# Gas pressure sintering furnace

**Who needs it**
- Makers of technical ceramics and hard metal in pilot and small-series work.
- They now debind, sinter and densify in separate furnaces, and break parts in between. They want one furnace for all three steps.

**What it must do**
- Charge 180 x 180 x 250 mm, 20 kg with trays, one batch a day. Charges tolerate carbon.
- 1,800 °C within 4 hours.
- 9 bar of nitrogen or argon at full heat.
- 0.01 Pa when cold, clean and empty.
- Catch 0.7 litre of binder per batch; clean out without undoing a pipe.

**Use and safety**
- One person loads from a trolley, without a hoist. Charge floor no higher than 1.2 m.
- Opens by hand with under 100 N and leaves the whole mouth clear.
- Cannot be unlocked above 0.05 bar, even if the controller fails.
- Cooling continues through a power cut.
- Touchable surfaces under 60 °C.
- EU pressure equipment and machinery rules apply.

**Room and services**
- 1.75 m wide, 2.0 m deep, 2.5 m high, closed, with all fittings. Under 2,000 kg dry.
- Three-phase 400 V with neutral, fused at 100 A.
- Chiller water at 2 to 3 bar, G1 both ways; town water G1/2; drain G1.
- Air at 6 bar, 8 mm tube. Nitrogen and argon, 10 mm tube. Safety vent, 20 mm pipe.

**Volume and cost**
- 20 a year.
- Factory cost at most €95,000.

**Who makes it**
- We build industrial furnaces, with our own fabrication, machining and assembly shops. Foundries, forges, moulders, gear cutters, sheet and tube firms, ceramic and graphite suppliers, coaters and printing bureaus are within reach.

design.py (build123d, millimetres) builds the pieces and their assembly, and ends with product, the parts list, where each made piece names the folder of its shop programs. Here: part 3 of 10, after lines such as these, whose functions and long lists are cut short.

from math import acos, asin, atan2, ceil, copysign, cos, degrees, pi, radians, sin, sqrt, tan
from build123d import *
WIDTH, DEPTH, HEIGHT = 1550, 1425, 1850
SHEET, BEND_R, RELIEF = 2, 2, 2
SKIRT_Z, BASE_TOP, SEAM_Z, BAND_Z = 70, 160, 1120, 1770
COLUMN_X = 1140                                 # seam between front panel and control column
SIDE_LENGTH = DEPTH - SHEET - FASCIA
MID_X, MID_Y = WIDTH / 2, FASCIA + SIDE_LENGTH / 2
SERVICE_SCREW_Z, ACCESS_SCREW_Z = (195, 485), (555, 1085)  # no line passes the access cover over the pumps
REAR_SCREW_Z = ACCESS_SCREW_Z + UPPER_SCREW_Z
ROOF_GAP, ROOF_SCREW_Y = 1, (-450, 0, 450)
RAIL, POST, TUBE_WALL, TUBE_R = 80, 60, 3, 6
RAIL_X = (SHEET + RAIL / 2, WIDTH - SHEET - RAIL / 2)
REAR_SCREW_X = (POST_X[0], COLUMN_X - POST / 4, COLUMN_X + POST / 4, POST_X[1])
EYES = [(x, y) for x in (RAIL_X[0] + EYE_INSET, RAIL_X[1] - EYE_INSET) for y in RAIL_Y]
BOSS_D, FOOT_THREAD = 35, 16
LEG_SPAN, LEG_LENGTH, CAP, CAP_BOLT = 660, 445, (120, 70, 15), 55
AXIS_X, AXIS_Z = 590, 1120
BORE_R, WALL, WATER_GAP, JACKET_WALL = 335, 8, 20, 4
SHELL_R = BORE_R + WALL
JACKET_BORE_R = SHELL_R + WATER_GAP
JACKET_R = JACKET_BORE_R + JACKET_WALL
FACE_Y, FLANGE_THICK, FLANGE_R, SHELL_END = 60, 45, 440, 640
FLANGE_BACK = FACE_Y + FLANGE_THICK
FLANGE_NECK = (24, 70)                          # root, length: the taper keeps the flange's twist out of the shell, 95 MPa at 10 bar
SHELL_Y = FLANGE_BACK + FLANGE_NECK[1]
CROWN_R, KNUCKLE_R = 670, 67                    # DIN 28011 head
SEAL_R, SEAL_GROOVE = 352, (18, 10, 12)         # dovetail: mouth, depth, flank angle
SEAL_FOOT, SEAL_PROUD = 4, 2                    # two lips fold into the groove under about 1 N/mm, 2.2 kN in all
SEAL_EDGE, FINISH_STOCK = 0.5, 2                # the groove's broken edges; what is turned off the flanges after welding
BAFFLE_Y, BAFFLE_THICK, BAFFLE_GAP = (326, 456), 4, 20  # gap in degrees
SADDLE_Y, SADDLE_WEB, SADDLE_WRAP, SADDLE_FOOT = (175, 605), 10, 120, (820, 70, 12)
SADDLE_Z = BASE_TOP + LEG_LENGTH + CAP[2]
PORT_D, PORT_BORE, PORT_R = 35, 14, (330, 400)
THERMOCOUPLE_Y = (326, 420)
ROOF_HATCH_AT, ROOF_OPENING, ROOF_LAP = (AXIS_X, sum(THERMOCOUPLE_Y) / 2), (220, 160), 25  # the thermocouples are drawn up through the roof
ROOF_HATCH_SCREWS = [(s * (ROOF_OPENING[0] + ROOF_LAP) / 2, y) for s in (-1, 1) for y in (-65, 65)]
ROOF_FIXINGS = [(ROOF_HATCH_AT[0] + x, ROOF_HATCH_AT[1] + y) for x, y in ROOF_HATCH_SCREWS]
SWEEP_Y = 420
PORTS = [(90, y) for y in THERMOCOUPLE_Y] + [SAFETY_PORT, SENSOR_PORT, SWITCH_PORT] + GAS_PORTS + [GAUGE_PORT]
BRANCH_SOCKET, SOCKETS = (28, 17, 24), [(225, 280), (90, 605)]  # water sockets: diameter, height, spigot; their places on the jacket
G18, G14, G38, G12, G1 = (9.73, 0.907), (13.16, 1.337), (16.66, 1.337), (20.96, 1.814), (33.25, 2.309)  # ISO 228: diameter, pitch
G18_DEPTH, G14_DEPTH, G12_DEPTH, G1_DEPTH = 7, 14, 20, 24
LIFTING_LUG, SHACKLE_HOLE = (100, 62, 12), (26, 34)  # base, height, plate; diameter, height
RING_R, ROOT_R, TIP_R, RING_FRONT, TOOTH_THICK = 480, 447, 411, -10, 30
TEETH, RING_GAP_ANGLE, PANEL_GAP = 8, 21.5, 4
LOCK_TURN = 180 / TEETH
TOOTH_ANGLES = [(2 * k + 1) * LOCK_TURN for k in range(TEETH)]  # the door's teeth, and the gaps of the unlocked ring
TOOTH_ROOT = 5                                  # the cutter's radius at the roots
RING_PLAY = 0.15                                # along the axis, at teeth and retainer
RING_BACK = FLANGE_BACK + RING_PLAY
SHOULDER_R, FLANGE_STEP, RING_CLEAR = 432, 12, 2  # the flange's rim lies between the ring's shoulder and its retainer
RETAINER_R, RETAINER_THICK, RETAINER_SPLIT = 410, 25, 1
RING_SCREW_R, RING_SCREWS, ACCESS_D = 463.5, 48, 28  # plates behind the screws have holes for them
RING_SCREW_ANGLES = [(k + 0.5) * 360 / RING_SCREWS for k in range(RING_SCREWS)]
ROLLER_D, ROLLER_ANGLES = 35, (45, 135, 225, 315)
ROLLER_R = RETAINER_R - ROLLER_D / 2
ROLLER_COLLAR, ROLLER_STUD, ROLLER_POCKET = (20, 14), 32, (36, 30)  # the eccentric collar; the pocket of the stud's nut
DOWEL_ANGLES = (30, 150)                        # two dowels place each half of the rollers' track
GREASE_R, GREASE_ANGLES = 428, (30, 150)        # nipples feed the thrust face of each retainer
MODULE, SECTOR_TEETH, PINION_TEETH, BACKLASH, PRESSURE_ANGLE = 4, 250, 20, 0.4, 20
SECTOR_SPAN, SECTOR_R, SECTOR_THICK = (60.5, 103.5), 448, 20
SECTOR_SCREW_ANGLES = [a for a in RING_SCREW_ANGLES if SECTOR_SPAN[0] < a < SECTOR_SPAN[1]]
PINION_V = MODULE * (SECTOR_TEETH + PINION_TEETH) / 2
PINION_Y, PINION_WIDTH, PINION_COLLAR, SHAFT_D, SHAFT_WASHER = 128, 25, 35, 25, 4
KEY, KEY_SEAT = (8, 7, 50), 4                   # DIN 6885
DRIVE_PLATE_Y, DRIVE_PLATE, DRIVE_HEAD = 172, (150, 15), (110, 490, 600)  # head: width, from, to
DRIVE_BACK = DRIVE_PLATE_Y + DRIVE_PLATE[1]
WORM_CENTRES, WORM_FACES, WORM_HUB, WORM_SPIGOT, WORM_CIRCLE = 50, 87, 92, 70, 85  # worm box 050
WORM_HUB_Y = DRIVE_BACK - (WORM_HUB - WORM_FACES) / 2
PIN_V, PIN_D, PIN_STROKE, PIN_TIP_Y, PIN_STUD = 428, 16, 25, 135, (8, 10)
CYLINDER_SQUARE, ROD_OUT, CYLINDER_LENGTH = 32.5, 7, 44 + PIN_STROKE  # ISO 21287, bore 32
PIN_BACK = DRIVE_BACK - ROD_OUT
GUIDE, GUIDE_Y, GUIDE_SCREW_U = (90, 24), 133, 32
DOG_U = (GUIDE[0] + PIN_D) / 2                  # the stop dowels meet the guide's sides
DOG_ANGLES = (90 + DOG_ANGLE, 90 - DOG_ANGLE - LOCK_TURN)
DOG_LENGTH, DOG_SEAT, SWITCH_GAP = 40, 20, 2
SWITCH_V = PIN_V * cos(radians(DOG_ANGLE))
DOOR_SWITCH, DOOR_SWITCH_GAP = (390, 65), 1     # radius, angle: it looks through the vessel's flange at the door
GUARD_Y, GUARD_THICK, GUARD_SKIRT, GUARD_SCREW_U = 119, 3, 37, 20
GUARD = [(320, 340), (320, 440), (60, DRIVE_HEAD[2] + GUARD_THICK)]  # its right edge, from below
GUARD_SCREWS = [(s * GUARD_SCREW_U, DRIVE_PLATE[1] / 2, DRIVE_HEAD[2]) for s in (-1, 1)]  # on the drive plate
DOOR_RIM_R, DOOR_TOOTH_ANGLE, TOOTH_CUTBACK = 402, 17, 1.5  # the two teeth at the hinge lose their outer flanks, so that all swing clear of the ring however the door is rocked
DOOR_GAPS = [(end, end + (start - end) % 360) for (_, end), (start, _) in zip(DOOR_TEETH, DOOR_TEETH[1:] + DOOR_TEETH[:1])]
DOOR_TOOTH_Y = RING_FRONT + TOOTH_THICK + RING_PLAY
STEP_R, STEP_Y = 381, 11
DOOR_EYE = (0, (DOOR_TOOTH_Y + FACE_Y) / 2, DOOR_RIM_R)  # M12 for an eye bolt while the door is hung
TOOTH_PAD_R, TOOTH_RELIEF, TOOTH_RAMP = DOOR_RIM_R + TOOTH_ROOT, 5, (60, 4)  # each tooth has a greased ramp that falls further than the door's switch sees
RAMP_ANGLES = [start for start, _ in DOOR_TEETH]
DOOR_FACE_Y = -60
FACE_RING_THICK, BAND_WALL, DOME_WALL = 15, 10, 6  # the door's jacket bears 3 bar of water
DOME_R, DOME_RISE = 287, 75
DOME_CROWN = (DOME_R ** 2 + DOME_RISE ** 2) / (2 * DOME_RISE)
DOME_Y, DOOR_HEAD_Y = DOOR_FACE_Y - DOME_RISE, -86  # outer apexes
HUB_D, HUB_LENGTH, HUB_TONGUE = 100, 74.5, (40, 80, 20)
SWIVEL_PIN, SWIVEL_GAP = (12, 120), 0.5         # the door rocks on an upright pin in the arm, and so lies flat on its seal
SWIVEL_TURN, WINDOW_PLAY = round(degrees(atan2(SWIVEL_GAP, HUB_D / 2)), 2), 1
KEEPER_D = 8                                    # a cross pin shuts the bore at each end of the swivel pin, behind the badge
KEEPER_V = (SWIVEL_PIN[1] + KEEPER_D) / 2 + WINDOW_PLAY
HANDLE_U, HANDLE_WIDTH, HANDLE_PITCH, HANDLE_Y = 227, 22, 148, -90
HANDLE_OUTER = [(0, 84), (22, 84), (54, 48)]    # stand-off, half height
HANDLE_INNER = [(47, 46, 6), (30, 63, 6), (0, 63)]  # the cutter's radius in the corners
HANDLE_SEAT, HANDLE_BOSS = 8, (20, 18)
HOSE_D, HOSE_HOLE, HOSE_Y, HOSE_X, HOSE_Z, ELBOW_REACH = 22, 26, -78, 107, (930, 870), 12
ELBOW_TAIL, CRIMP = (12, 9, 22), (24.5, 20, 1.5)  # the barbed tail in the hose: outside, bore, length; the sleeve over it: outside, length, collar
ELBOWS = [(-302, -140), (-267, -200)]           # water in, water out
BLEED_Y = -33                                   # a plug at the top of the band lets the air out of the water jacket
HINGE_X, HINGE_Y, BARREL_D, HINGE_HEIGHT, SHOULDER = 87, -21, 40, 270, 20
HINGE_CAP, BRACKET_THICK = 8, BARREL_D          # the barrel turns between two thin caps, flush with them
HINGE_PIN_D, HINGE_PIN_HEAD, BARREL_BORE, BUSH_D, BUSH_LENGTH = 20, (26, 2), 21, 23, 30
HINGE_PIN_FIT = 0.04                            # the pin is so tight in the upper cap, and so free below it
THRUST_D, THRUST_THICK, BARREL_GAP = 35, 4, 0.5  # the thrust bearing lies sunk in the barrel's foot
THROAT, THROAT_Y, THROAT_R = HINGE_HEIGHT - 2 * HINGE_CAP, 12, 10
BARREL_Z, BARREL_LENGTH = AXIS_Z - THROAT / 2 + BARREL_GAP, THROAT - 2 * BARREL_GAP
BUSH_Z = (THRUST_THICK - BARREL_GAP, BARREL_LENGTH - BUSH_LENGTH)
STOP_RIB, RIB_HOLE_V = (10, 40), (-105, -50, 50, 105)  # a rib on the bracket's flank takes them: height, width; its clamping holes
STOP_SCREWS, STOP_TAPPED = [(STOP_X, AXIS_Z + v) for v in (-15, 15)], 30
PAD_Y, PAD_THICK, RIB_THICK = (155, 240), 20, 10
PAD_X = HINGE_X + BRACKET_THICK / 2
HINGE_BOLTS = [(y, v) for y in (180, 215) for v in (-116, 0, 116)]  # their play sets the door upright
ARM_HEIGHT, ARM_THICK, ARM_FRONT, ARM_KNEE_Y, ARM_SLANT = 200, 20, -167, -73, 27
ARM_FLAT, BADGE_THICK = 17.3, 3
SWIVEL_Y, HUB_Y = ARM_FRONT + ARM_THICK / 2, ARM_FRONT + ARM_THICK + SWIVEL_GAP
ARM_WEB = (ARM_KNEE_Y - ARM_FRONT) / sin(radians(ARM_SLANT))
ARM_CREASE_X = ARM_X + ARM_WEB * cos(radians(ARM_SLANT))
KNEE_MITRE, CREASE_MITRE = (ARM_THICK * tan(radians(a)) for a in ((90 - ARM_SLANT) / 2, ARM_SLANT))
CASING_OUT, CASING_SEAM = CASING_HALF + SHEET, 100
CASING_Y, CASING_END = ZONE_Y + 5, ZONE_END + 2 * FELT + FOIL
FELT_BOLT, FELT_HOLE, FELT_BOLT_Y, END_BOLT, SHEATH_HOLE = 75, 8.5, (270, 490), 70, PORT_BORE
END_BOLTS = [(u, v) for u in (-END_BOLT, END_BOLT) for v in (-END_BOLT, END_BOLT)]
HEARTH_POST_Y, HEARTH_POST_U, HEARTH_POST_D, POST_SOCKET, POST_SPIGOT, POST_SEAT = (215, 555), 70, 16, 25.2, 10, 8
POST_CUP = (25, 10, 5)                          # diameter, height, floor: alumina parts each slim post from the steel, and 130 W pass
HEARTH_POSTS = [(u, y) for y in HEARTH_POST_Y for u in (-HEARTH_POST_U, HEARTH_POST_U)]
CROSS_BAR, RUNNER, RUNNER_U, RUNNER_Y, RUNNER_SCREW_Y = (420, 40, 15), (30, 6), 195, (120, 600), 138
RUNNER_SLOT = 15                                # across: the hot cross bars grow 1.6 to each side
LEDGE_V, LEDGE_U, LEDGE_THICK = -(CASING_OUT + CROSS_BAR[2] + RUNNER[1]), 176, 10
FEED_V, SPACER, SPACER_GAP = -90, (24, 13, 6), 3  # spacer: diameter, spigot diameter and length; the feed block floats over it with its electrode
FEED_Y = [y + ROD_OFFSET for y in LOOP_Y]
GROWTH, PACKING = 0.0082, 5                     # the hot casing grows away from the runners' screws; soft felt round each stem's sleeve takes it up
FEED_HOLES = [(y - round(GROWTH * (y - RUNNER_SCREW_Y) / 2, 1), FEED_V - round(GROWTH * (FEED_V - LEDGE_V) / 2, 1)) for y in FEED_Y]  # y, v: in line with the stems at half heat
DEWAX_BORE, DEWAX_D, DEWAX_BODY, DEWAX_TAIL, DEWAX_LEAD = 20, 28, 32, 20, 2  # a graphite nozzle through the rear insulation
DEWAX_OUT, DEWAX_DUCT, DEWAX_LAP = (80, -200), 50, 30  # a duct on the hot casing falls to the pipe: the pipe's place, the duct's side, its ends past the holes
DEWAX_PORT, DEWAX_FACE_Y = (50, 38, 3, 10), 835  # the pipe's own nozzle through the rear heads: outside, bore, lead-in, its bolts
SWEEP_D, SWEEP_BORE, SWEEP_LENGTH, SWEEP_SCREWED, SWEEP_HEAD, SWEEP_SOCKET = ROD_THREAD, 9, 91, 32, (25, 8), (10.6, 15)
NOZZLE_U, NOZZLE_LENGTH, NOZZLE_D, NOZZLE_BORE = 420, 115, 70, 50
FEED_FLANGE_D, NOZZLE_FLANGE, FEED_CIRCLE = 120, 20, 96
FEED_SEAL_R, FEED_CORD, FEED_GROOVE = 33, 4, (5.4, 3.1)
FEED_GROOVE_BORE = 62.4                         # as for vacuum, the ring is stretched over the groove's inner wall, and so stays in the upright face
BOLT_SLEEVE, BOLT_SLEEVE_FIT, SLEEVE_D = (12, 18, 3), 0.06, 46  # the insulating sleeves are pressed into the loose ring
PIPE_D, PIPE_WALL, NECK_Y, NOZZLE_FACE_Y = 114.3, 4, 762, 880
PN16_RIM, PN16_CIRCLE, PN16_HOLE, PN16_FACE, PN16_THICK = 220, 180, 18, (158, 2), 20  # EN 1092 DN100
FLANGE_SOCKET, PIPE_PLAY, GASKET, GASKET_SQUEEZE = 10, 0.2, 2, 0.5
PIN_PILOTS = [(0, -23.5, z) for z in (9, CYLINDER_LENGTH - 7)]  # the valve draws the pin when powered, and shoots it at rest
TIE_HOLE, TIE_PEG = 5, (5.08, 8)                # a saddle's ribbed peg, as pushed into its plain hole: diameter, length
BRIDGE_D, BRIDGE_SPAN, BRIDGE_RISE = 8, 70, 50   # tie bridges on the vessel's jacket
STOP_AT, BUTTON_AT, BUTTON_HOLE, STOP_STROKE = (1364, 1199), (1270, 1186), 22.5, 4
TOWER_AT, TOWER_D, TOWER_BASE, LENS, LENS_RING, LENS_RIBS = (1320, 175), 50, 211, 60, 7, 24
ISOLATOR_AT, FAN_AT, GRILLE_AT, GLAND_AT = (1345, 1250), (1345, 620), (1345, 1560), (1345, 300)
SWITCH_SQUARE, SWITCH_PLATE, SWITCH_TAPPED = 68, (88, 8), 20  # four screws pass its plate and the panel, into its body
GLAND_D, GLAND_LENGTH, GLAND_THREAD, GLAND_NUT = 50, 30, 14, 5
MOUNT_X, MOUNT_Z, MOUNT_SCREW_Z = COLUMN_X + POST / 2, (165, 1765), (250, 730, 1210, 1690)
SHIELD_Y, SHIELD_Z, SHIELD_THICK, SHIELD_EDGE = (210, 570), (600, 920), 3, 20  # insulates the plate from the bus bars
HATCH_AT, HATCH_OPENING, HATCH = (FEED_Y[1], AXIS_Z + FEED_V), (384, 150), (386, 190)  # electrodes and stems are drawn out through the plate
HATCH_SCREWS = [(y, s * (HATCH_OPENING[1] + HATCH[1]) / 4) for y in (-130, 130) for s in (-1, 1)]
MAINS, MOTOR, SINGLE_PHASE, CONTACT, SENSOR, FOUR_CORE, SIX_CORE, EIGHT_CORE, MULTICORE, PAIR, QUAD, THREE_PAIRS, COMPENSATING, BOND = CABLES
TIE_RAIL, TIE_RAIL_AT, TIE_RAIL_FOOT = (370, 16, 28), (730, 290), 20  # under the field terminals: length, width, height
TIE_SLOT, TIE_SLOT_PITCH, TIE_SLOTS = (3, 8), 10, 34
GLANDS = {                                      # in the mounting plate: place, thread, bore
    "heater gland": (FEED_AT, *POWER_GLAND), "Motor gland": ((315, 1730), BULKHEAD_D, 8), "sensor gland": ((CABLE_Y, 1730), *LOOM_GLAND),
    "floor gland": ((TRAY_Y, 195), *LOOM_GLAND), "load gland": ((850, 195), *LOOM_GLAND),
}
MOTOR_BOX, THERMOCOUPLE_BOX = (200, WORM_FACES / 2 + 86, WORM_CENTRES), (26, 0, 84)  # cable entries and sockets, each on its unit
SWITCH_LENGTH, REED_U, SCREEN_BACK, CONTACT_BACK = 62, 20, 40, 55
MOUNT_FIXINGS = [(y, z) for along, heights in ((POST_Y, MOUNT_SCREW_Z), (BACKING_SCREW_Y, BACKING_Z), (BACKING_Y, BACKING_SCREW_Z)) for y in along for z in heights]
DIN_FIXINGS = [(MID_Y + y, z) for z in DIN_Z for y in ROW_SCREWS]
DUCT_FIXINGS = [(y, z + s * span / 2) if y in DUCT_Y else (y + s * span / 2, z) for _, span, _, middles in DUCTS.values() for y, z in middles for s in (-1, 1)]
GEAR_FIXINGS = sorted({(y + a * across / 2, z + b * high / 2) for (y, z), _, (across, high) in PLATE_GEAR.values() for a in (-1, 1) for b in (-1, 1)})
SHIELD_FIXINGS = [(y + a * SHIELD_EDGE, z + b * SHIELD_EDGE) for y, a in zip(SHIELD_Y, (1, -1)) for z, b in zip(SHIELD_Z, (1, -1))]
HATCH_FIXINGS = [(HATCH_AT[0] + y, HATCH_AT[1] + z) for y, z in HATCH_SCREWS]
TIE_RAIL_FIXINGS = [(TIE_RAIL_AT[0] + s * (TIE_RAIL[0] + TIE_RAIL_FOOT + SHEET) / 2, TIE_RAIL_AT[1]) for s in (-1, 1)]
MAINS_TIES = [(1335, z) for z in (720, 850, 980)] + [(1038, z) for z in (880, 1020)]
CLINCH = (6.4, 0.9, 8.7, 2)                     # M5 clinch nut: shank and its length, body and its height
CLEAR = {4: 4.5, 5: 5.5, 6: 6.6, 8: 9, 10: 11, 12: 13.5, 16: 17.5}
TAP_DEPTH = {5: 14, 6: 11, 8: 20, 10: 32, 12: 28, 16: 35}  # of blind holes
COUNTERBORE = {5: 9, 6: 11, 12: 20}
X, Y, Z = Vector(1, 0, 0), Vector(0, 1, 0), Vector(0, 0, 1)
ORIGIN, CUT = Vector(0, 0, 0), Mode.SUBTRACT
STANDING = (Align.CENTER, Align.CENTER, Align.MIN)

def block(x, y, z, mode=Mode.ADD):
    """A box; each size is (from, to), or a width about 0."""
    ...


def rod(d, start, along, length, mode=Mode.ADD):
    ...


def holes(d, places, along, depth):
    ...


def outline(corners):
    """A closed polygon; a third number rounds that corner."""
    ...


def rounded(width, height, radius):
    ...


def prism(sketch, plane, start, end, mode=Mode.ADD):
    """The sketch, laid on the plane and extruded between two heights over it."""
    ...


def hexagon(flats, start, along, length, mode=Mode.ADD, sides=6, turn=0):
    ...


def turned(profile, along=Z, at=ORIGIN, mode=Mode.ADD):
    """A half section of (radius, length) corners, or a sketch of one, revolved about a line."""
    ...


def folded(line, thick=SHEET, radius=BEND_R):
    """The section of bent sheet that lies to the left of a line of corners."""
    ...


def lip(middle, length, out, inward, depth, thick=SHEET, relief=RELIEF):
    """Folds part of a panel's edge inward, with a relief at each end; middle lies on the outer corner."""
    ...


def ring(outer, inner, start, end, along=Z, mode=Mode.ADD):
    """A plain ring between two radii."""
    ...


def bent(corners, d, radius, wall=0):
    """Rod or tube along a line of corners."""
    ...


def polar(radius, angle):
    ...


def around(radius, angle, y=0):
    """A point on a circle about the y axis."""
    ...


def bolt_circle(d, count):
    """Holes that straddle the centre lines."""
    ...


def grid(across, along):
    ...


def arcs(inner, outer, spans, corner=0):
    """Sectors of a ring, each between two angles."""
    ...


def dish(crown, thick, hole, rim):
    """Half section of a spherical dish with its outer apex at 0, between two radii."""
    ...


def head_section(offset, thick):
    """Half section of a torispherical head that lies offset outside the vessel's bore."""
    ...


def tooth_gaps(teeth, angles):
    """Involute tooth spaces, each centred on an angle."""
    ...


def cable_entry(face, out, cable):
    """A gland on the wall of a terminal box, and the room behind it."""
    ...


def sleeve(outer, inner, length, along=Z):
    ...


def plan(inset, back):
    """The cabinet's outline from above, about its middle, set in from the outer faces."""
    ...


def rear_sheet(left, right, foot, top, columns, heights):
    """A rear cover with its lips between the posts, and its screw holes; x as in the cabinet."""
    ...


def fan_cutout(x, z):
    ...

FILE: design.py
def make_switch_panel():
    spot = lambda at: Vector(at[0], at[1] - BASE_TOP, 0)
    with BuildPart() as part:
        rear_sheet(COLUMN_X, WIDTH, BASE_TOP, BAND_Z, REAR_SCREW_X[2:], SERVICE_SCREW_Z + REAR_SCREW_Z)
        holes(BUTTON_HOLE, [spot(ISOLATOR_AT)], Z, SHEET)
        holes(CLEAR[5], [spot(ISOLATOR_AT) + at for at in grid(SWITCH_SQUARE, SWITCH_SQUARE)], Z, SHEET)
        holes(GLAND_D + 0.5, [spot(GLAND_AT)], Z, SHEET)
        for at in (FAN_AT, GRILLE_AT):
            fan_cutout(*at)
    return part.part


def make_roof():
    inset = SHEET + ROOF_GAP
    with BuildPart() as part:
        prism(outline(plan(inset, DEPTH - inset)), Plane.XY, 0, SHEET)
        holes(CLEAR[FOOT_THREAD], [(x - MID_X, y, 0) for x, y in EYES], Z, SHEET)
        holes(CLEAR[6], [(x - MID_X, MID_Y + y, 0) for x in RAIL_X for y in ROOF_SCREW_Y], Z, SHEET)
        holes(16.5, [(TOWER_AT[0] - MID_X, TOWER_AT[1], 0)], Z, SHEET)
        prism(rounded(*ROOF_OPENING, 10), Plane((ROOF_HATCH_AT[0] - MID_X, ROOF_HATCH_AT[1], 0)), 0, SHEET, CUT)
        holes(CLINCH[0], [(x - MID_X, y, 0) for x, y in ROOF_FIXINGS], Z, SHEET)
    return part.part


def make_roof_hatch():
    with BuildPart() as part:
        prism(rounded(*(side + 2 * ROOF_LAP for side in ROOF_OPENING), 10), Plane.XY, 0, SHEET)
        holes(CLEAR[5], ROOF_HATCH_SCREWS, Z, SHEET)
    return part.part


def make_mounting_plate():
    spots = lambda places: [(y - MID_Y, z - MOUNT_Z[0], 0) for y, z in places]
    with BuildPart() as part:
        block(SIDE_LENGTH - 20, (0, MOUNT_Z[1] - MOUNT_Z[0]), (0, SHEET))
        holes(CLEAR[6], spots(MOUNT_FIXINGS), Z, SHEET)
        holes(4, spots(DIN_FIXINGS + DUCT_FIXINGS + TIE_RAIL_FIXINGS + SHIELD_FIXINGS), Z, SHEET)
        prism(rounded(*HATCH_OPENING, 10), Plane(*spots([HATCH_AT])), 0, SHEET, CUT)
        holes(CLINCH[0], spots(GEAR_FIXINGS + HATCH_FIXINGS), Z, SHEET)
        holes(TIE_HOLE, spots(MAINS_TIES), Z, SHEET)
        for at, d, _ in GLANDS.values():
            holes(d + 0.5, spots([at]), Z, SHEET)
    return part.part


def make_tie_rail():
    """Takes the pull of the field cables off their terminals."""
    length, width, height = TIE_RAIL
    half = [(length / 2 - SHEET, height - SHEET), (length / 2 - SHEET, 0), (length / 2 + TIE_RAIL_FOOT, 0)]
    with BuildPart() as part:
        prism(folded([(-u, z) for u, z in half[::-1]] + half), Plane.XZ, -width / 2, width / 2)
        holes(CLEAR[4], [(y - TIE_RAIL_AT[0], 0, 0) for y, _ in TIE_RAIL_FIXINGS], Z, SHEET)
        with Locations((0, 0, height - SHEET)), GridLocations(TIE_SLOT_PITCH, 0, TIE_SLOTS, 1):
            Box(*TIE_SLOT, SHEET, align=STANDING, mode=CUT)
    return part.part


def make_electrode_shield():
    with BuildPart() as part:
        block(*((0, b - a) for a, b in (SHIELD_Y, SHIELD_Z)), (0, SHIELD_THICK))
        fillet(part.edges().filter_by(Axis.Z), SHIELD_EDGE / 2)
        holes(CLEAR[4], [(y - SHIELD_Y[0], z - SHIELD_Z[0], 0) for y, z in SHIELD_FIXINGS], Z, SHIELD_THICK)
    return part.part


def make_electrode_hatch():
    with BuildPart() as part:
        prism(rounded(*HATCH, SHIELD_EDGE / 2), Plane.XY, 0, SHIELD_THICK)
        holes(CLEAR[5], HATCH_SCREWS, Z, SHIELD_THICK)
    return part.part


def make_levelling_foot():
    pad, rim, crown, rise, stem = 100, 9, 62, 28, 140
    with BuildPart() as part:
        turned([(0, 0), (pad / 2, 0), (pad / 2, rim), (crown / 2, rise), (0, rise)])
        rod(FOOT_THREAD, ORIGIN, Z, stem)
        hexagon(17, (0, 0, rise), Z, 10)
    return part.part


def make_lifting_eye():
    outer, inner, height, collar, shank = 63, 35, 62, 35, 27  # DIN 580 M16
    with BuildPart() as part:
        with Locations(Plane.YZ.shift_origin((0, 0, height - outer / 2 + 1.5))):
            Torus((outer + inner) / 4, (outer - inner) / 4)
        turned([(0, -shank), (FOOT_THREAD / 2, -shank), (FOOT_THREAD / 2, 0), (collar / 2, 0), (collar / 2, 7), (11, 13), (0, 13)])
    return part.part


# ======== Vessel; the round pieces lie about the y axis

def seal_groove():
    """The corners of the dovetail, as (radius, depth)."""
    mouth, depth, flank = SEAL_GROOVE
    root = mouth / 2 + depth * tan(radians(flank))
    side = [(mouth / 2 + SEAL_EDGE, 0), (mouth / 2, SEAL_EDGE), (root, depth - SEAL_EDGE), (root - SEAL_EDGE, depth)]
    return [(SEAL_R + half, y) for half, y in side] + [(SEAL_R - half, y) for half, y in side[::-1]]


def make_door_seal():
    """Drawn free. Gas presses the inner lip onto the door; under vacuum the air presses the outer one."""
    mouth, depth, flank = SEAL_GROOVE
    root, undercut = depth - SEAL_FOOT, depth * tan(radians(flank))
    side = [(mouth / 2 + undercut - SEAL_EDGE, depth)] + [(mouth / 2 + undercut * (y - SEAL_EDGE) / (depth - 2 * SEAL_EDGE), y) for y in (depth - SEAL_EDGE, root)]
    side += [(3.5, root), (5.5, 0.5 - SEAL_PROUD), (4, -SEAL_PROUD), (0.5, root - 1)]
    with BuildPart() as part:
        turned([(SEAL_R + half, y) for half, y in side] + [(SEAL_R - half, y) for half, y in side[::-1]])
    return part.part

def make_vessel_flange():
    """Its face, rim and groove are finish-turned on the welded vessel; the rollers are set and locked from the face."""
    nose = SHOULDER_R - RING_CLEAR
    with BuildPart() as part:
        turned([(BORE_R, 2), (BORE_R + 2, 0), (nose - 2, 0), (nose, 2), (nose, FLANGE_STEP), (FLANGE_R, FLANGE_STEP), (FLANGE_R, FLANGE_THICK),
                (BORE_R + FLANGE_NECK[0], FLANGE_THICK), (SHELL_R, SHELL_Y - FACE_Y), (BORE_R, SHELL_Y - FACE_Y)], Y)
        turned(seal_groove(), Y, mode=CUT)
        for d, depth in ((ROLLER_COLLAR[0], FLANGE_THICK), ROLLER_POCKET):
            holes(d, [around(ROLLER_R, a) for a in ROLLER_ANGLES], Y, depth)
        rod(12, around(*DOOR_SWITCH), Y, FLANGE_THICK, CUT)
    return part.part


def vessel_wall(inner, thick, front, sockets=()):
    with BuildPart() as part:
        ring(inner + thick, inner, 0, SHELL_END - front, Y)
        holes(NOZZLE_D, [(0, y - front, FEED_V) for y in FEED_Y], X, NOZZLE_U)
        for d, places in ((PORT_D, PORTS), (BRANCH_SOCKET[2], sockets)):
            for angle, y in places:
                rod(d, (0, y - front, 0), around(1, angle), PORT_R[1], CUT)
    return part.part


def make_vessel_shell():
    return vessel_wall(BORE_R, WALL, SHELL_Y)


def make_jacket_shell():
    return vessel_wall(JACKET_BORE_R, JACKET_WALL, FLANGE_BACK, SOCKETS)


def spun(section):
    with BuildPart() as part:
        turned(section, Y)
    return part.part


def vessel_head(offset, thick):
    with BuildPart() as part:
        turned(head_section(offset, thick), Y)
        rod(DEWAX_PORT[0], (DEWAX_OUT[0], 0, DEWAX_OUT[1]), Y, BORE_R, CUT)
    return part.part


def make_rear_head():
    return vessel_head(0, WALL)


def make_jacket_head():
    return vessel_head(WALL + WATER_GAP, JACKET_WALL)


def make_jacket_baffle():
    """An open ring; the gaps lie at top and bottom in turn, so that the water sweeps the whole wall."""
    with BuildPart() as part:
        prism(arcs(SHELL_R, JACKET_BORE_R - 1, [(90 + BAFFLE_GAP / 2, 450 - BAFFLE_GAP / 2)]), Plane.XZ, -BAFFLE_THICK / 2, BAFFLE_THICK / 2)
    return part.part


def make_port_nozzle():
    length = PORT_R[1] - PORT_R[0]
    with BuildPart() as part:
        ring(PORT_D / 2, PORT_BORE / 2, -length, 0)
        rod(G12[0], ORIGIN, -Z, G12_DEPTH, CUT)  # ISO 228 G1/2
    return part.part


def feed_groove(way):
    ring(FEED_GROOVE_BORE / 2 + FEED_GROOVE[0], FEED_GROOVE_BORE / 2, 0, FEED_GROOVE[1], way, CUT)


def flanged_nozzle(d, bore, lead=0, bolt=8):
    with BuildPart() as part:
        rod(d, ORIGIN, -Z, NOZZLE_LENGTH)
        rod(FEED_FLANGE_D, ORIGIN, -Z, NOZZLE_FLANGE)
        rod(bore, ORIGIN, -Z, NOZZLE_LENGTH, CUT)
        if lead:
            chamfer(part.edges().group_by(Axis.Z)[0].sort_by(SortBy.RADIUS)[0], lead)
        feed_groove(-Z)
        holes(bolt, bolt_circle(FEED_CIRCLE, 4), -Z, NOZZLE_FLANGE)
    return part.part


def make_power_nozzle():
    return flanged_nozzle(NOZZLE_D, NOZZLE_BORE)


def make_dewax_port():
    return flanged_nozzle(*DEWAX_PORT)


def jacket_plate(corners, thick, span):
    """A plate across the vessel, cut to the jacket's curve, with holes for the ring's screws within a span of angles."""
    prism(outline(corners), Plane.XZ, -thick, 0)
    rod(2 * JACKET_R, ORIGIN, Y, thick, CUT)
    holes(ACCESS_D, [around(RING_SCREW_R, a) for a in RING_SCREW_ANGLES if span[0] < a < span[1]], Y, thick)


def make_saddle_web():
    horn, top = polar(JACKET_R, SADDLE_WRAP / 2 - 90)
    foot = SADDLE_Z + SADDLE_FOOT[2] - AXIS_Z
    half = (LEG_SPAN + POST) / 2
    with BuildPart() as part:
        jacket_plate([(-half, foot), (half, foot), (horn + SADDLE_WEB, top), (-horn - SADDLE_WEB, top)], SADDLE_WEB, (220, 320))
    return part.part


def make_saddle_foot():
    with BuildPart() as part:
        block(SADDLE_FOOT[0], SADDLE_FOOT[1], (0, SADDLE_FOOT[2]))
        holes(CLEAR[16], [(s * (LEG_SPAN / 2 + CAP_BOLT), 0, 0) for s in (-1, 1)], Z, SADDLE_FOOT[2])
    return part.part


def make_hinge_rib():
    pad, half = PAD_X + PAD_THICK - AXIS_X, HINGE_HEIGHT / 2 - 10
    with BuildPart() as part:
        jacket_plate([(pad, -half), polar(JACKET_R - 20, 215), polar(JACKET_R - 20, 145), (pad, half)], RIB_THICK, (165, 195))
    return part.part


def make_hinge_pad():
    with BuildPart() as part:
        block((0, PAD_THICK), (0, PAD_Y[1] - PAD_Y[0]), HINGE_HEIGHT)
        holes(12, [(0, y - PAD_Y[0], v) for y, v in HINGE_BOLTS], X, PAD_THICK)
        for u, v in (polar(RING_SCREW_R, 180 + s * a) for s in (-1, 1) for a in RING_SCREW_ANGLES[:2]):
            block((AXIS_X + u - ACCESS_D / 2 - PAD_X, PAD_THICK), (0, PAD_Y[1] - PAD_Y[0]), (v - ACCESS_D / 2, v + ACCESS_D / 2), CUT)
    return part.part


def make_lifting_lug():
    (base, height, thick), (hole, rise) = LIFTING_LUG, SHACKLE_HOLE
    with BuildPart() as part:
        prism(outline([(-base / 2, 0), (base / 2, 0), (hole, height, hole), (-hole, height, hole)]), Plane.YZ, -thick / 2, thick / 2)
        rod(hole, (-thick / 2, 0, rise), X, thick, CUT)
    return part.part


def hoop(span, rise, along, up):
    """The corners of a rod that is bent to a U."""
    return [along * (s * span / 2) + up * height for s, height in ((-1, 0), (-1, rise), (1, rise), (1, 0))]


def make_tie_bridge():
    with BuildPart() as part:
        bent(hoop(BRIDGE_SPAN, BRIDGE_RISE, X, Z), BRIDGE_D, 2 * BRIDGE_D)
    return part.part


def make_hot_zone_rail():
    """A ledge, bevelled to lie on the vessel's wall."""
    reach = lambda v: sqrt(BORE_R ** 2 - v ** 2) - LEDGE_U
    half = (RUNNER_Y[1] - RUNNER_Y[0]) / 2
    with BuildPart() as part:
        prism(outline([(0, 0), (reach(LEDGE_V), 0), (reach(LEDGE_V - LEDGE_THICK), -LEDGE_THICK), (0, -LEDGE_THICK)]), Plane.XZ, -half, half)
        holes(8, [(RUNNER_U - LEDGE_U, s * (half + RUNNER_Y[0] - RUNNER_SCREW_Y), 0) for s in (-1, 1)], -Z, LEDGE_THICK)
    return part.part


def make_vacuum_neck():
    return sleeve(PIPE_D, PIPE_D - 2 * PIPE_WALL, NOZZLE_FACE_Y - PN16_THICK + FLANGE_SOCKET - NECK_Y, Y)


def make_pipe_flange():
    """EN 1092 DN100 PN16, with its raised face on z = 0."""
    with BuildPart() as part:
        rod(PN16_FACE[0], ORIGIN, -Z, PN16_FACE[1])
        rod(PN16_RIM, (0, 0, -PN16_THICK), Z, PN16_THICK - PN16_FACE[1])
        rod(PIPE_D - 2 * PIPE_WALL, ORIGIN, -Z, PN16_THICK, CUT)
        rod(PIPE_D, (0, 0, -PN16_THICK), Z, FLANGE_SOCKET, CUT)
        holes(PN16_HOLE, bolt_circle(PN16_CIRCLE, 8), -Z, PN16_THICK)
    return part.part


def make_o_ring(radius, cord):
    with BuildPart() as part:
        Torus(radius, cord / 2)
    return part.part


# ======== Locking ring, its drive and the safety pin

def make_locking_ring():
    length, front, back = (y - RING_FRONT for y in (RING_BACK, FACE_Y + RING_CLEAR, FACE_Y + FLANGE_STEP - RING_PLAY))
    with BuildPart() as part:
        turned([(TIP_R, 0), (RING_R, 0), (RING_R, length), (ROOT_R, length), (ROOT_R, back), (SHOULDER_R, back), (SHOULDER_R, front), (ROOT_R, front),
                (ROOT_R, TOOTH_THICK), (TIP_R, TOOTH_THICK)], Y)
        prism(arcs(TIP_R - 10, ROOT_R, [(a - RING_GAP_ANGLE / 2, a + RING_GAP_ANGLE / 2) for a in TOOTH_ANGLES], TOOTH_ROOT), Plane.XZ, -TOOTH_THICK, 0, CUT)
        holes(16, [around(RING_SCREW_R, a, length) for a in RING_SCREW_ANGLES], -Y, TAP_DEPTH[16])
        holes(PIN_D, [around(RING_SCREW_R, s * a, length) for s in (1, -1) for a in DOWEL_ANGLES], -Y, DOG_SEAT)
    return part.part


def retainer(side):
    """Half of the ring's rear lip; its bore runs on the rollers."""
    ring(RING_R, RETAINER_R, 0, RETAINER_THICK, Y)
    block(2 * RING_R, (0, RETAINER_THICK), (side * RETAINER_SPLIT / 2, -side * RING_R), CUT)
    holes(CLEAR[16], [around(RING_SCREW_R, side * a) for a in RING_SCREW_ANGLES if a < 180], Y, RETAINER_THICK)
    holes(6, [around(GREASE_R, side * a) for a in GREASE_ANGLES], Y, RETAINER_THICK)
    holes(PIN_D, [around(RING_SCREW_R, side * a) for a in DOWEL_ANGLES], Y, RETAINER_THICK)


def make_upper_retainer():
    with BuildPart() as part:
        retainer(1)
        holes(PIN_D + 1, [around(PIN_V, 90 - LOCK_TURN)], Y, RETAINER_THICK)
        holes(PIN_D, [around(PIN_V, a) for a in DOG_ANGLES], Y, RETAINER_THICK)
    return part.part


def make_lower_retainer():
    with BuildPart() as part:
        retainer(-1)
    return part.part


def make_gear_sector():
    step = 360 / SECTOR_TEETH
    gaps = [90 + k * step for k in range(-SECTOR_TEETH // 4, SECTOR_TEETH // 4) if SECTOR_SPAN[0] < 90 + k * step < SECTOR_SPAN[1]]
    with BuildPart() as part:
        prism(arcs(SECTOR_R, MODULE * (SECTOR_TEETH / 2 + 1), [SECTOR_SPAN]), Plane.XZ, -SECTOR_THICK, 0)
        prism(tooth_gaps(SECTOR_TEETH, gaps), Plane.XZ, -SECTOR_THICK, 0, CUT)
        holes(CLEAR[16], [around(RING_SCREW_R, a) for a in SECTOR_SCREW_ANGLES], Y, SECTOR_THICK)
    return part.part


def key_outline():
    with BuildSketch(mode=Mode.PRIVATE) as sketch:
        SlotOverall(KEY[2], KEY[0], rotation=90)
    return sketch.sketch


def make_pinion():
    """Cut on its shaft, which is keyed into the worm wheel."""
    shoulder = WORM_HUB_Y - PINION_Y
    length = shoulder + WORM_HUB - 1
    with BuildPart() as part:
        rod(MODULE * (PINION_TEETH + 2), ORIGIN, Y, PINION_WIDTH)
        prism(tooth_gaps(PINION_TEETH, [270 + (k + 0.5) * 360 / PINION_TEETH for k in range(PINION_TEETH)]), Plane.XZ, -PINION_WIDTH, 0, CUT)
        rod(PINION_COLLAR, ORIGIN, Y, shoulder)
        rod(SHAFT_D - 0.02, ORIGIN, Y, length)
        chamfer(part.edges().sort_by(Axis.Y)[-1], 1)
        prism(key_outline(), Plane((0, shoulder + WORM_HUB / 2, 0)), SHAFT_D / 2 - KEY_SEAT, SHAFT_D, CUT)
        rod(10, (0, length, 0), -Y, TAP_DEPTH[10], CUT)
    return part.part


def make_pinion_key():
    with BuildPart() as part:
        prism(key_outline(), Plane.XY, 0, KEY[1])
    return part.part


def make_shaft_washer():
    return sleeve(PINION_COLLAR, CLEAR[10], SHAFT_WASHER)


def make_drive_plate():
    (width, thick), (head, shoulder, top) = DRIVE_PLATE, DRIVE_HEAD
    side = [(width / 2, BORE_R), (width / 2, shoulder, 8), (head / 2, shoulder, 8), (head / 2, top, 20)]
    with BuildPart() as part:
        jacket_plate(side + [(-u, *rest) for u, *rest in side[::-1]], thick, (80, 100))  # the next screws pass beside it
        holes(WORM_SPIGOT, [(0, 0, PINION_V)], Y, thick)  # worm box 050
        holes(CLEAR[8], [(u, 0, PINION_V + v) for u, v in bolt_circle(WORM_CIRCLE, 4)], Y, thick)
        holes(PIN_D + 2, [(0, 0, PIN_V)], Y, thick)
        holes(5, [(u, 0, PIN_V + v) for u, v in grid(CYLINDER_SQUARE, CYLINDER_SQUARE)], Y, thick)  # ISO 21287
        holes(CLEAR[8], [(s * GUIDE_SCREW_U, 0, PIN_V) for s in (-1, 1)], Y, thick)
        holes(12, [(s * DOG_U, 0, SWITCH_V) for s in (-1, 1)], Y, thick)  # M12 x 1
        holes(5, GUARD_SCREWS, -Z, TAP_DEPTH[5])
    return part.part


def make_gear_guard():
    """A hood over the pinion and the sector's whole travel; its top lies on the drive plate."""
    _, eave, ridge = (Vector(u, 0, v) for u, v in GUARD)
    foot, corner = Vector(eave.X, 0, sqrt((RING_R + PANEL_GAP) ** 2 - eave.X ** 2)), 10
    with BuildPart() as part:
        prism(outline(GUARD + [(-u, v) for u, v in GUARD[::-1]]), Plane.XZ, -GUARD_THICK, 0)
        rod(2 * (RING_R + PANEL_GAP), ORIGIN, Y, GUARD_THICK, CUT)
        for s in (-1, 1):
            for edge in ((foot, eave), (eave, ridge)):
                a, b = (Vector(s * p.X, 0, p.Z) for p in edge)
                lip((a + b) / 2, round((b - a).length) - 2 * corner, Y.cross(b - a).normalized() * s, Y, GUARD_SKIRT, GUARD_THICK, GUARD_THICK)
        lip(Z * ridge.Z, 2 * (ridge.X - corner), Z, Y, DRIVE_BACK - GUARD_Y, GUARD_THICK, GUARD_THICK)
        holes(CLEAR[5], [Vector(at) + Y * (DRIVE_PLATE_Y - GUARD_Y) for at in GUARD_SCREWS], Z, GUARD_THICK)
    return part.part


def make_pin_guide():
    length = DRIVE_PLATE_Y - GUIDE_Y
    with BuildPart() as part:
        block(GUIDE[0], (0, length), GUIDE[1])
        rod(PIN_D, ORIGIN, Y, length, CUT)
        holes(8, [(s * GUIDE_SCREW_U, length, 0) for s in (-1, 1)], -Y, TAP_DEPTH[8])
    return part.part


def make_safety_pin():
    r, length = PIN_D / 2 - 0.03, PIN_BACK - PIN_TIP_Y
    with BuildPart() as part:
        turned([(0, 0), (r - 1.5, 0), (r, 3), (r, length), (0, length)])
        rod(PIN_STUD[0], (0, 0, length), Z, PIN_STUD[1])
    return part.part


def make_pin_cylinder():
    side, length = 47, CYLINDER_LENGTH
    with BuildPart() as part:
        prism(rounded(side, side, 5), Plane.XY, 0, length)
        rod(12.1, ORIGIN, Z, 20, CUT)
        rod(32, (0, 0, 20), Z, PIN_STROKE + 12, CUT)
        holes(5.2, grid(CYLINDER_SQUARE, CYLINDER_SQUARE), Z, length)
        holes(G18[0], PIN_PILOTS, Y, G18_DEPTH)
    return part.part


def make_pin_cylinder_rod():
    with BuildPart() as part:
        rod(12, (0, 0, -ROD_OUT), Z, ROD_OUT + 20 + PIN_STROKE)
        rod(31.9, (0, 0, 20 + PIN_STROKE), Z, 12)
        rod(PIN_STUD[0], (0, 0, -ROD_OUT), Z, 14, CUT)
    return part.part


def make_ring_motor():
    """Worm box 050 with an IEC 71 motor; its side face is on y = 0 and the motor points along +x."""
    middle, spigot = WORM_FACES / 2, (WORM_HUB - WORM_FACES) / 2
    with BuildPart() as part:
        prism(outline([(-60, -60, 8), (60, -60, 8), (60, 84, 8), (-60, 84, 8)]), Plane.XZ, -WORM_FACES + 4, -4)
        rod(100, ORIGIN, Y, WORM_FACES)
        rod(WORM_SPIGOT - 0.04, (0, -spigot, 0), Y, WORM_HUB)
        turned([(0, 55), (32, 55), (32, 70), (52.5, 70), (52.5, 92), (68, 100), (68, 250), (70, 250), (70, 298, 12), (0, 298)], X, (0, middle, WORM_CENTRES))
        block((120, MOTOR_BOX[0]), (middle + 60, middle + 108), (WORM_CENTRES - 40, WORM_CENTRES + 40))
        cable_entry(MOTOR_BOX, X, MOTOR)
        rod(40.1, (0, -spigot, 0), Y, WORM_HUB, CUT)
        rod(78, (0, middle - 12.1, 0), Y, 24.2, CUT)
        holes(8, [(u, 0, v) for u, v in bolt_circle(WORM_CIRCLE, 4)], Y, TAP_DEPTH[8])
    return part.part


def make_worm_wheel():
    with BuildPart() as part:
        rod(40, ORIGIN, Y, WORM_HUB)
        rod(76, (0, WORM_HUB / 2 - 12, 0), Y, 24)
        rod(SHAFT_D, ORIGIN, Y, WORM_HUB, CUT)
        block(KEY[0], (0, WORM_HUB), (0, SHAFT_D / 2 + 3.3), CUT)
    return part.part


def make_roller_stud():
    r, collar = ROLLER_COLLAR[0] / 2 - 0.02, ROLLER_COLLAR[1]
    with BuildPart() as part:
        turned([(0, -ROLLER_STUD), (8, -ROLLER_STUD), (8, -collar), (r, -collar), (r, 0), (13, 0), (13, 0.9), (10, 0.9), (10, 19.1), (13, 19.1), (13, 21), (0, 21)])
        for end, way in ((21, -Z), (-ROLLER_STUD, Z)):
            hexagon(6, Z * end, way, 6, CUT)
    return part.part


def make_ring_roller():
    with BuildPart() as part:
        ring(ROLLER_D / 2, 10.03, 1, 19)
    return part.part


def make_interlock_switch():
    with BuildPart() as part:
        rod(12, ORIGIN, Z, 50)
        rod(10, ORIGIN, Z, SWITCH_LENGTH)
    return part.part


# ======== Door, hinge and arm

def make_door_flange():
    """Its sealing face is finish-turned, and its teeth are cut, on the welded door."""
    (run, fall), relief = TOOTH_RAMP, DOOR_TOOTH_Y + TOOTH_RELIEF
    with BuildPart() as part:
        turned([(BORE_R, 0), (JACKET_R + 1, 0), (STEP_R, STEP_Y), (STEP_R, relief), (TOOTH_PAD_R, relief), (TOOTH_PAD_R, DOOR_TOOTH_Y),
                (FLANGE_R, DOOR_TOOTH_Y), (FLANGE_R, FACE_Y), (BORE_R, FACE_Y)], Y)
        prism(arcs(DOOR_RIM_R, FLANGE_R + 10, DOOR_GAPS, TOOTH_ROOT), Plane.XZ, -FACE_Y, 0, CUT)
        for a in RAMP_ANGLES:
            flank = Plane(Y * DOOR_TOOTH_Y, around(1, a + 90), around(1, a))
            prism(outline([(-1, 0), (-1, -fall * (run + 1) / run), (run, 0)]), flank, DOOR_RIM_R, FLANGE_R + 1, CUT)
        rod(12, DOOR_EYE, -Z, TAP_DEPTH[12], CUT)
    return part.part


def make_door_head():
    return spun(dish(CROWN_R + WALL, WALL, HUB_D / 2, BORE_R))


def make_door_band():
    front = DOOR_FACE_Y + FACE_RING_THICK
    with BuildPart() as part:
        ring(JACKET_R, JACKET_R - BAND_WALL, 0, -front, Y)
        rod(G18[0], Y * (BLEED_Y - front), Z, JACKET_R, CUT)  # ISO 228 G1/8
    return part.part


def make_door_face_ring():
    with BuildPart() as part:
        ring(JACKET_R, DOME_R, 0, FACE_RING_THICK, Y)
        holes(G38[0], [(u, 0, v) for u, v in ELBOWS], Y, FACE_RING_THICK)  # ISO 228 G3/8
    return part.part


def make_door_dome():
    with BuildPart() as part:
        turned(dish(DOME_CROWN, DOME_WALL, HUB_D / 2, DOME_R), Y)
        holes(HANDLE_BOSS[0], [(HANDLE_U, 0, s * HANDLE_PITCH / 2) for s in (-1, 1)], Y, DOME_RISE)
    return part.part


def make_door_hub():
    """Its tongue stands in the window of the arm."""
    width, height, reach = HUB_TONGUE
    with BuildPart() as part:
        rod(HUB_D, ORIGIN, Z, HUB_LENGTH)
        prism(rounded(width, height, 8), Plane.XY, -reach, 0)
        rod(SWIVEL_PIN[0], (0, -height / 2, SWIVEL_Y - HUB_Y), Y, height, CUT)
    return part.part


def make_door_baffle():
    """Stands between inlet and outlet, so that the water goes round the hub."""
    gap, hub = 1, HUB_D / 2 + 1
    with BuildPart() as part:
        with BuildSketch():
            with Locations((0, DOME_Y + DOME_CROWN)):
                Circle(DOME_CROWN - DOME_WALL - gap)
            with Locations((hub, 0)):
                Rectangle(DOME_R - hub, -DOME_Y, align=(Align.MIN, Align.MAX), mode=Mode.INTERSECT)
                Rectangle(JACKET_R - BAND_WALL - gap - hub, -DOOR_FACE_Y - FACE_RING_THICK - gap, align=(Align.MIN, Align.MAX))
            with Locations((0, DOOR_HEAD_Y + CROWN_R + WALL)):
                Circle(CROWN_R + WALL, mode=CUT)
        extrude(amount=BAFFLE_THICK / 2, both=True)
    return part.part


def make_handle_boss():
    with BuildPart() as part:
        rod(HANDLE_BOSS[0], ORIGIN, Z, HANDLE_BOSS[1])
        rod(6, ORIGIN, Z, TAP_DEPTH[6], CUT)
    return part.part


def make_door_handle():
    upper = [[(-y, *rest) for y, *rest in line] for line in (HANDLE_OUTER, HANDLE_INNER)]
    lower = [[(y, -z, *radius) for y, z, *radius in line[::-1]] for line in upper]
    with BuildPart() as part:
        prism(outline(upper[0] + lower[0] + lower[1] + upper[1]), Plane.YZ, -HANDLE_WIDTH / 2, HANDLE_WIDTH / 2)
        holes(CLEAR[6], [(0, 0, s * HANDLE_PITCH / 2) for s in (-1, 1)], -Y, HANDLE_SEAT)
        holes(COUNTERBORE[6], [(0, -HANDLE_SEAT, s * HANDLE_PITCH / 2) for s in (-1, 1)], -Y, HANDLE_OUTER[-1][0])
    return part.part


def make_hose_elbow():
    """Its barbed tail points along -x; the sleeve round the tail is swaged onto the hose."""
    d, bore, length = ELBOW_TAIL
    outside, mouth, seat = CRIMP[0], ELBOW_REACH + CRIMP[1], ELBOW_REACH + CRIMP[2]
    corner = Y * (HOSE_Y - DOOR_FACE_Y)
    barbs = [(r, ELBOW_REACH + length - back) for back in (15, 10, 5) for r in (d / 2 - 0.6, d / 2)]
    with BuildPart() as part:
        rod(HOSE_D - 2, ORIGIN, -Y, corner.length)
        rod(G38[0], ORIGIN, Y, 9)
        turned([(0, -HOSE_D / 2 - 1), (HOSE_D / 2, -HOSE_D / 2 - 1, 8), (HOSE_D / 2, ELBOW_REACH), (d / 2, ELBOW_REACH), (d / 2, ELBOW_REACH + 3), *barbs,
                (d / 2 - 0.6, ELBOW_REACH + length), (0, ELBOW_REACH + length)], -X, corner)
        turned([(0, ELBOW_REACH), (outside / 2, ELBOW_REACH), (outside / 2, mouth), (HOSE_D / 2, mouth), (HOSE_D / 2, seat), (0, seat)], -X, corner)
        holes(3, [corner + (-seat - 2, y, z) for y, z in bolt_circle(outside + 2, 8)], -X, CRIMP[1])  # the marks of the swage
        rod(bore + 1, Y * 9, -Y, corner.length + 9 + d / 2, CUT)
        rod(bore, corner, -X, ELBOW_REACH + length, CUT)
    return part.part


def make_grommet(bore):
    rim, lip_thick = HOSE_HOLE / 2 + 1.5, 1
    with BuildPart() as part:
        ring(rim, bore / 2, -SHEET - lip_thick, lip_thick)
        ring(rim, HOSE_HOLE / 2, -SHEET, 0, mode=CUT)
    return part.part


def fork_outline(nose, *corner):
    """The hinge bracket from the side: its caps end so far before the axis, and its shoulders in the plane of the front panel."""
    half, shoulder = HINGE_HEIGHT / 2, HINGE_HEIGHT / 2 - SHOULDER
    upper = [(THROAT_Y - HINGE_Y, shoulder, THROAT_R), (-HINGE_Y, shoulder), (-HINGE_Y, THROAT / 2, *corner), (-nose, THROAT / 2), (-nose, half), (PAD_Y[1] - HINGE_Y, half)]
    return outline(upper + [(y, -z, *radius) for y, z, *radius in upper[::-1]])


def make_hinge_bracket():
    """A plate that reaches round the locking ring and ends in the barrel's two caps; its origin is on the hinge's axis."""
    half = HINGE_HEIGHT / 2
    side, throat = BRACKET_THICK / 2, THROAT_Y - HINGE_Y
    bolts = [(-side, y - HINGE_Y, v) for y, v in HINGE_BOLTS]
    with BuildPart() as part:
        prism(fork_outline(0), Plane.YZ, -side, side)
        block((-side - STOP_RIB[0], -side), (throat, throat + STOP_RIB[1]), HINGE_HEIGHT)
        for way in (Z, -Z):
            rod(BARREL_D, way * half, -way, HINGE_CAP)
        rod(HINGE_PIN_D, (0, 0, -half), Z, HINGE_HEIGHT, CUT)
        rod(HINGE_PIN_HEAD[0] + 1, (0, 0, half), -Z, HINGE_PIN_HEAD[1], CUT)
        holes(CLEAR[12], bolts, X, BRACKET_THICK)
        holes(CLEAR[6], [(side, throat + STOP_RIB[1] / 2, v) for v in RIB_HOLE_V], -X, BRACKET_THICK + STOP_RIB[0])
        holes(8, [(x - HINGE_X, throat, z - AXIS_Z) for x, z in STOP_SCREWS], Y, STOP_TAPPED)
    return part.part


def make_hinge_pin():
    with BuildPart() as part:
        rod(HINGE_PIN_D - HINGE_PIN_FIT, ORIGIN, -Z, HINGE_HEIGHT)
        chamfer(part.edges().sort_by(Axis.Z)[0], 1.5)
        rod(HINGE_PIN_D + HINGE_PIN_FIT, ORIGIN, -Z, HINGE_CAP)
        rod(HINGE_PIN_HEAD[0], ORIGIN, -Z, HINGE_PIN_HEAD[1])
    return part.part


def make_hinge_barrel():
    middle = AXIS_Z - BARREL_Z
    with BuildPart() as part:
        ring(BARREL_D / 2, BARREL_BORE / 2, 0, BARREL_LENGTH)
        rod(THRUST_D + 0.5, ORIGIN, Z, THRUST_THICK - BARREL_GAP, CUT)
        holes(BUSH_D, [Z * z for z in BUSH_Z], Z, BUSH_LENGTH)
        block(BARREL_D, (-BARREL_D, -ARM_FLAT), (middle - ARM_HEIGHT / 2, middle + ARM_HEIGHT / 2), CUT)
        rod(6, Z * middle, X, BARREL_D / 2, CUT)  # grease for both bushes
    return part.part


def arm_bar(length, start, end):
    """A flat with its outer face on y = 0 and its ends mitred by so much."""
    with BuildPart() as part:
        prism(outline([(0, 0), (length, 0), (length - end, ARM_THICK), (start, ARM_THICK)]), Plane.XY, -ARM_HEIGHT / 2, ARM_HEIGHT / 2)
    return part.part


def make_arm_root():
    return arm_bar(HINGE_Y - ARM_FLAT - ARM_KNEE_Y, 0, KNEE_MITRE)


def make_arm_web():
    return arm_bar(ARM_WEB, KNEE_MITRE, CREASE_MITRE)


def make_arm_plate(drilled=True):
    crease = ARM_CREASE_X - AXIS_X
    with BuildPart() as part:
        block((crease, 0), (0, ARM_THICK), ARM_HEIGHT)
        rod(ARM_HEIGHT, ORIGIN, Y, ARM_THICK)
        prism(rounded(HUB_TONGUE[0] + 4, HUB_TONGUE[1] + WINDOW_PLAY, 6), Plane.XZ.shift_origin((0, 0, WINDOW_PLAY / 2)), -ARM_THICK, 0, CUT)
        if drilled:
            rod(SWIVEL_PIN[0] + 0.1, (0, ARM_THICK / 2, -ARM_HEIGHT / 2), Z, ARM_HEIGHT, CUT)
            holes(KEEPER_D, [(0, 0, s * KEEPER_V) for s in (-1, 1)], Y, ARM_THICK)
    return part.part


def make_badge():
    """Covers the window in the arm."""
    with BuildPart() as part:
        rod(ARM_HEIGHT, ORIGIN, Z, BADGE_THICK)
    return part.part

# ======== Hot zone

def make_casing_trough():
    length = CASING_END - CASING_Y
    with BuildPart() as part:
        prism(folded([(-CASING_OUT, CASING_SEAM), (-CASING_OUT, -CASING_OUT), (CASING_OUT, -CASING_OUT), (CASING_OUT, CASING_SEAM)]), Plane.XZ, -length, 0)
        for way in (-X, X, -Z):
            holes(CLEAR[8], [(0, y - CASING_Y, 0) for y in FELT_BOLT_Y], way, CASING_OUT)
        holes(SLEEVE_D + 2 * PACKING, [(0, y - CASING_Y, v) for y, v in FEED_HOLES], X, CASING_OUT)
        holes(SWEEP_D + 0.5, [(0, SWEEP_Y - CASING_Y, 0)], -X, CASING_OUT)
        holes(POST_CUP[0] + 2, [(u, y - CASING_Y, 0) for u, y in HEARTH_POSTS], -Z, CASING_OUT)
    return part.part


def make_casing_roof():
    with BuildPart() as part:
        prism(folded([(CASING_OUT, CASING_SEAM), (CASING_OUT, CASING_OUT), (-CASING_OUT, CASING_OUT), (-CASING_OUT, CASING_SEAM)]), Plane.XZ, CASING_Y - CASING_END, 0)
        holes(CLEAR[8], [(0, y - CASING_Y, 0) for y in FELT_BOLT_Y], Z, CASING_OUT)
        holes(PORT_BORE, [(0, y - CASING_Y, 0) for y in THERMOCOUPLE_Y], Z, CASING_OUT)
    return part.part


def make_casing_back():
    with BuildPart() as part:
        prism(rounded(2 * CASING_OUT, 2 * CASING_OUT, SHEET + BEND_R), Plane.XY, 0, SHEET)
        holes(CLEAR[8], END_BOLTS, Z, SHEET)
        rod(DEWAX_D + 0.5, ORIGIN, Z, SHEET, CUT)
    return part.part


def make_cross_bar():
    with BuildPart() as part:
        block(CROSS_BAR[0], CROSS_BAR[1], (-CROSS_BAR[2], 0))
        holes(POST_SOCKET, [(s * HEARTH_POST_U, 0, 0) for s in (-1, 1)], -Z, POST_SEAT)
    return part.part


def make_runner():
    with BuildPart() as part:
        block(RUNNER[0], (0, RUNNER_Y[1] - RUNNER_Y[0]), (0, RUNNER[1]))
        with BuildSketch(), Locations((0, RUNNER_SCREW_Y - RUNNER_Y[0])):
            SlotOverall(RUNNER_SLOT, CLEAR[8])
        extrude(amount=RUNNER[1], mode=CUT)
    return part.part


WALL_HOLES = {                                  # what passes each wall of the insulation: diameter, places (across, y)
    "floor": (HEARTH_POST_D + 0.5, HEARTH_POSTS), "roof": (SHEATH_HOLE, [(0, y) for y in THERMOCOUPLE_Y]),
    "left": (SWEEP_D, [(0, SWEEP_Y)]), "right": (SLEEVE_D + 2 * PACKING, [(-v, y) for y, v in FEED_HOLES]),
}
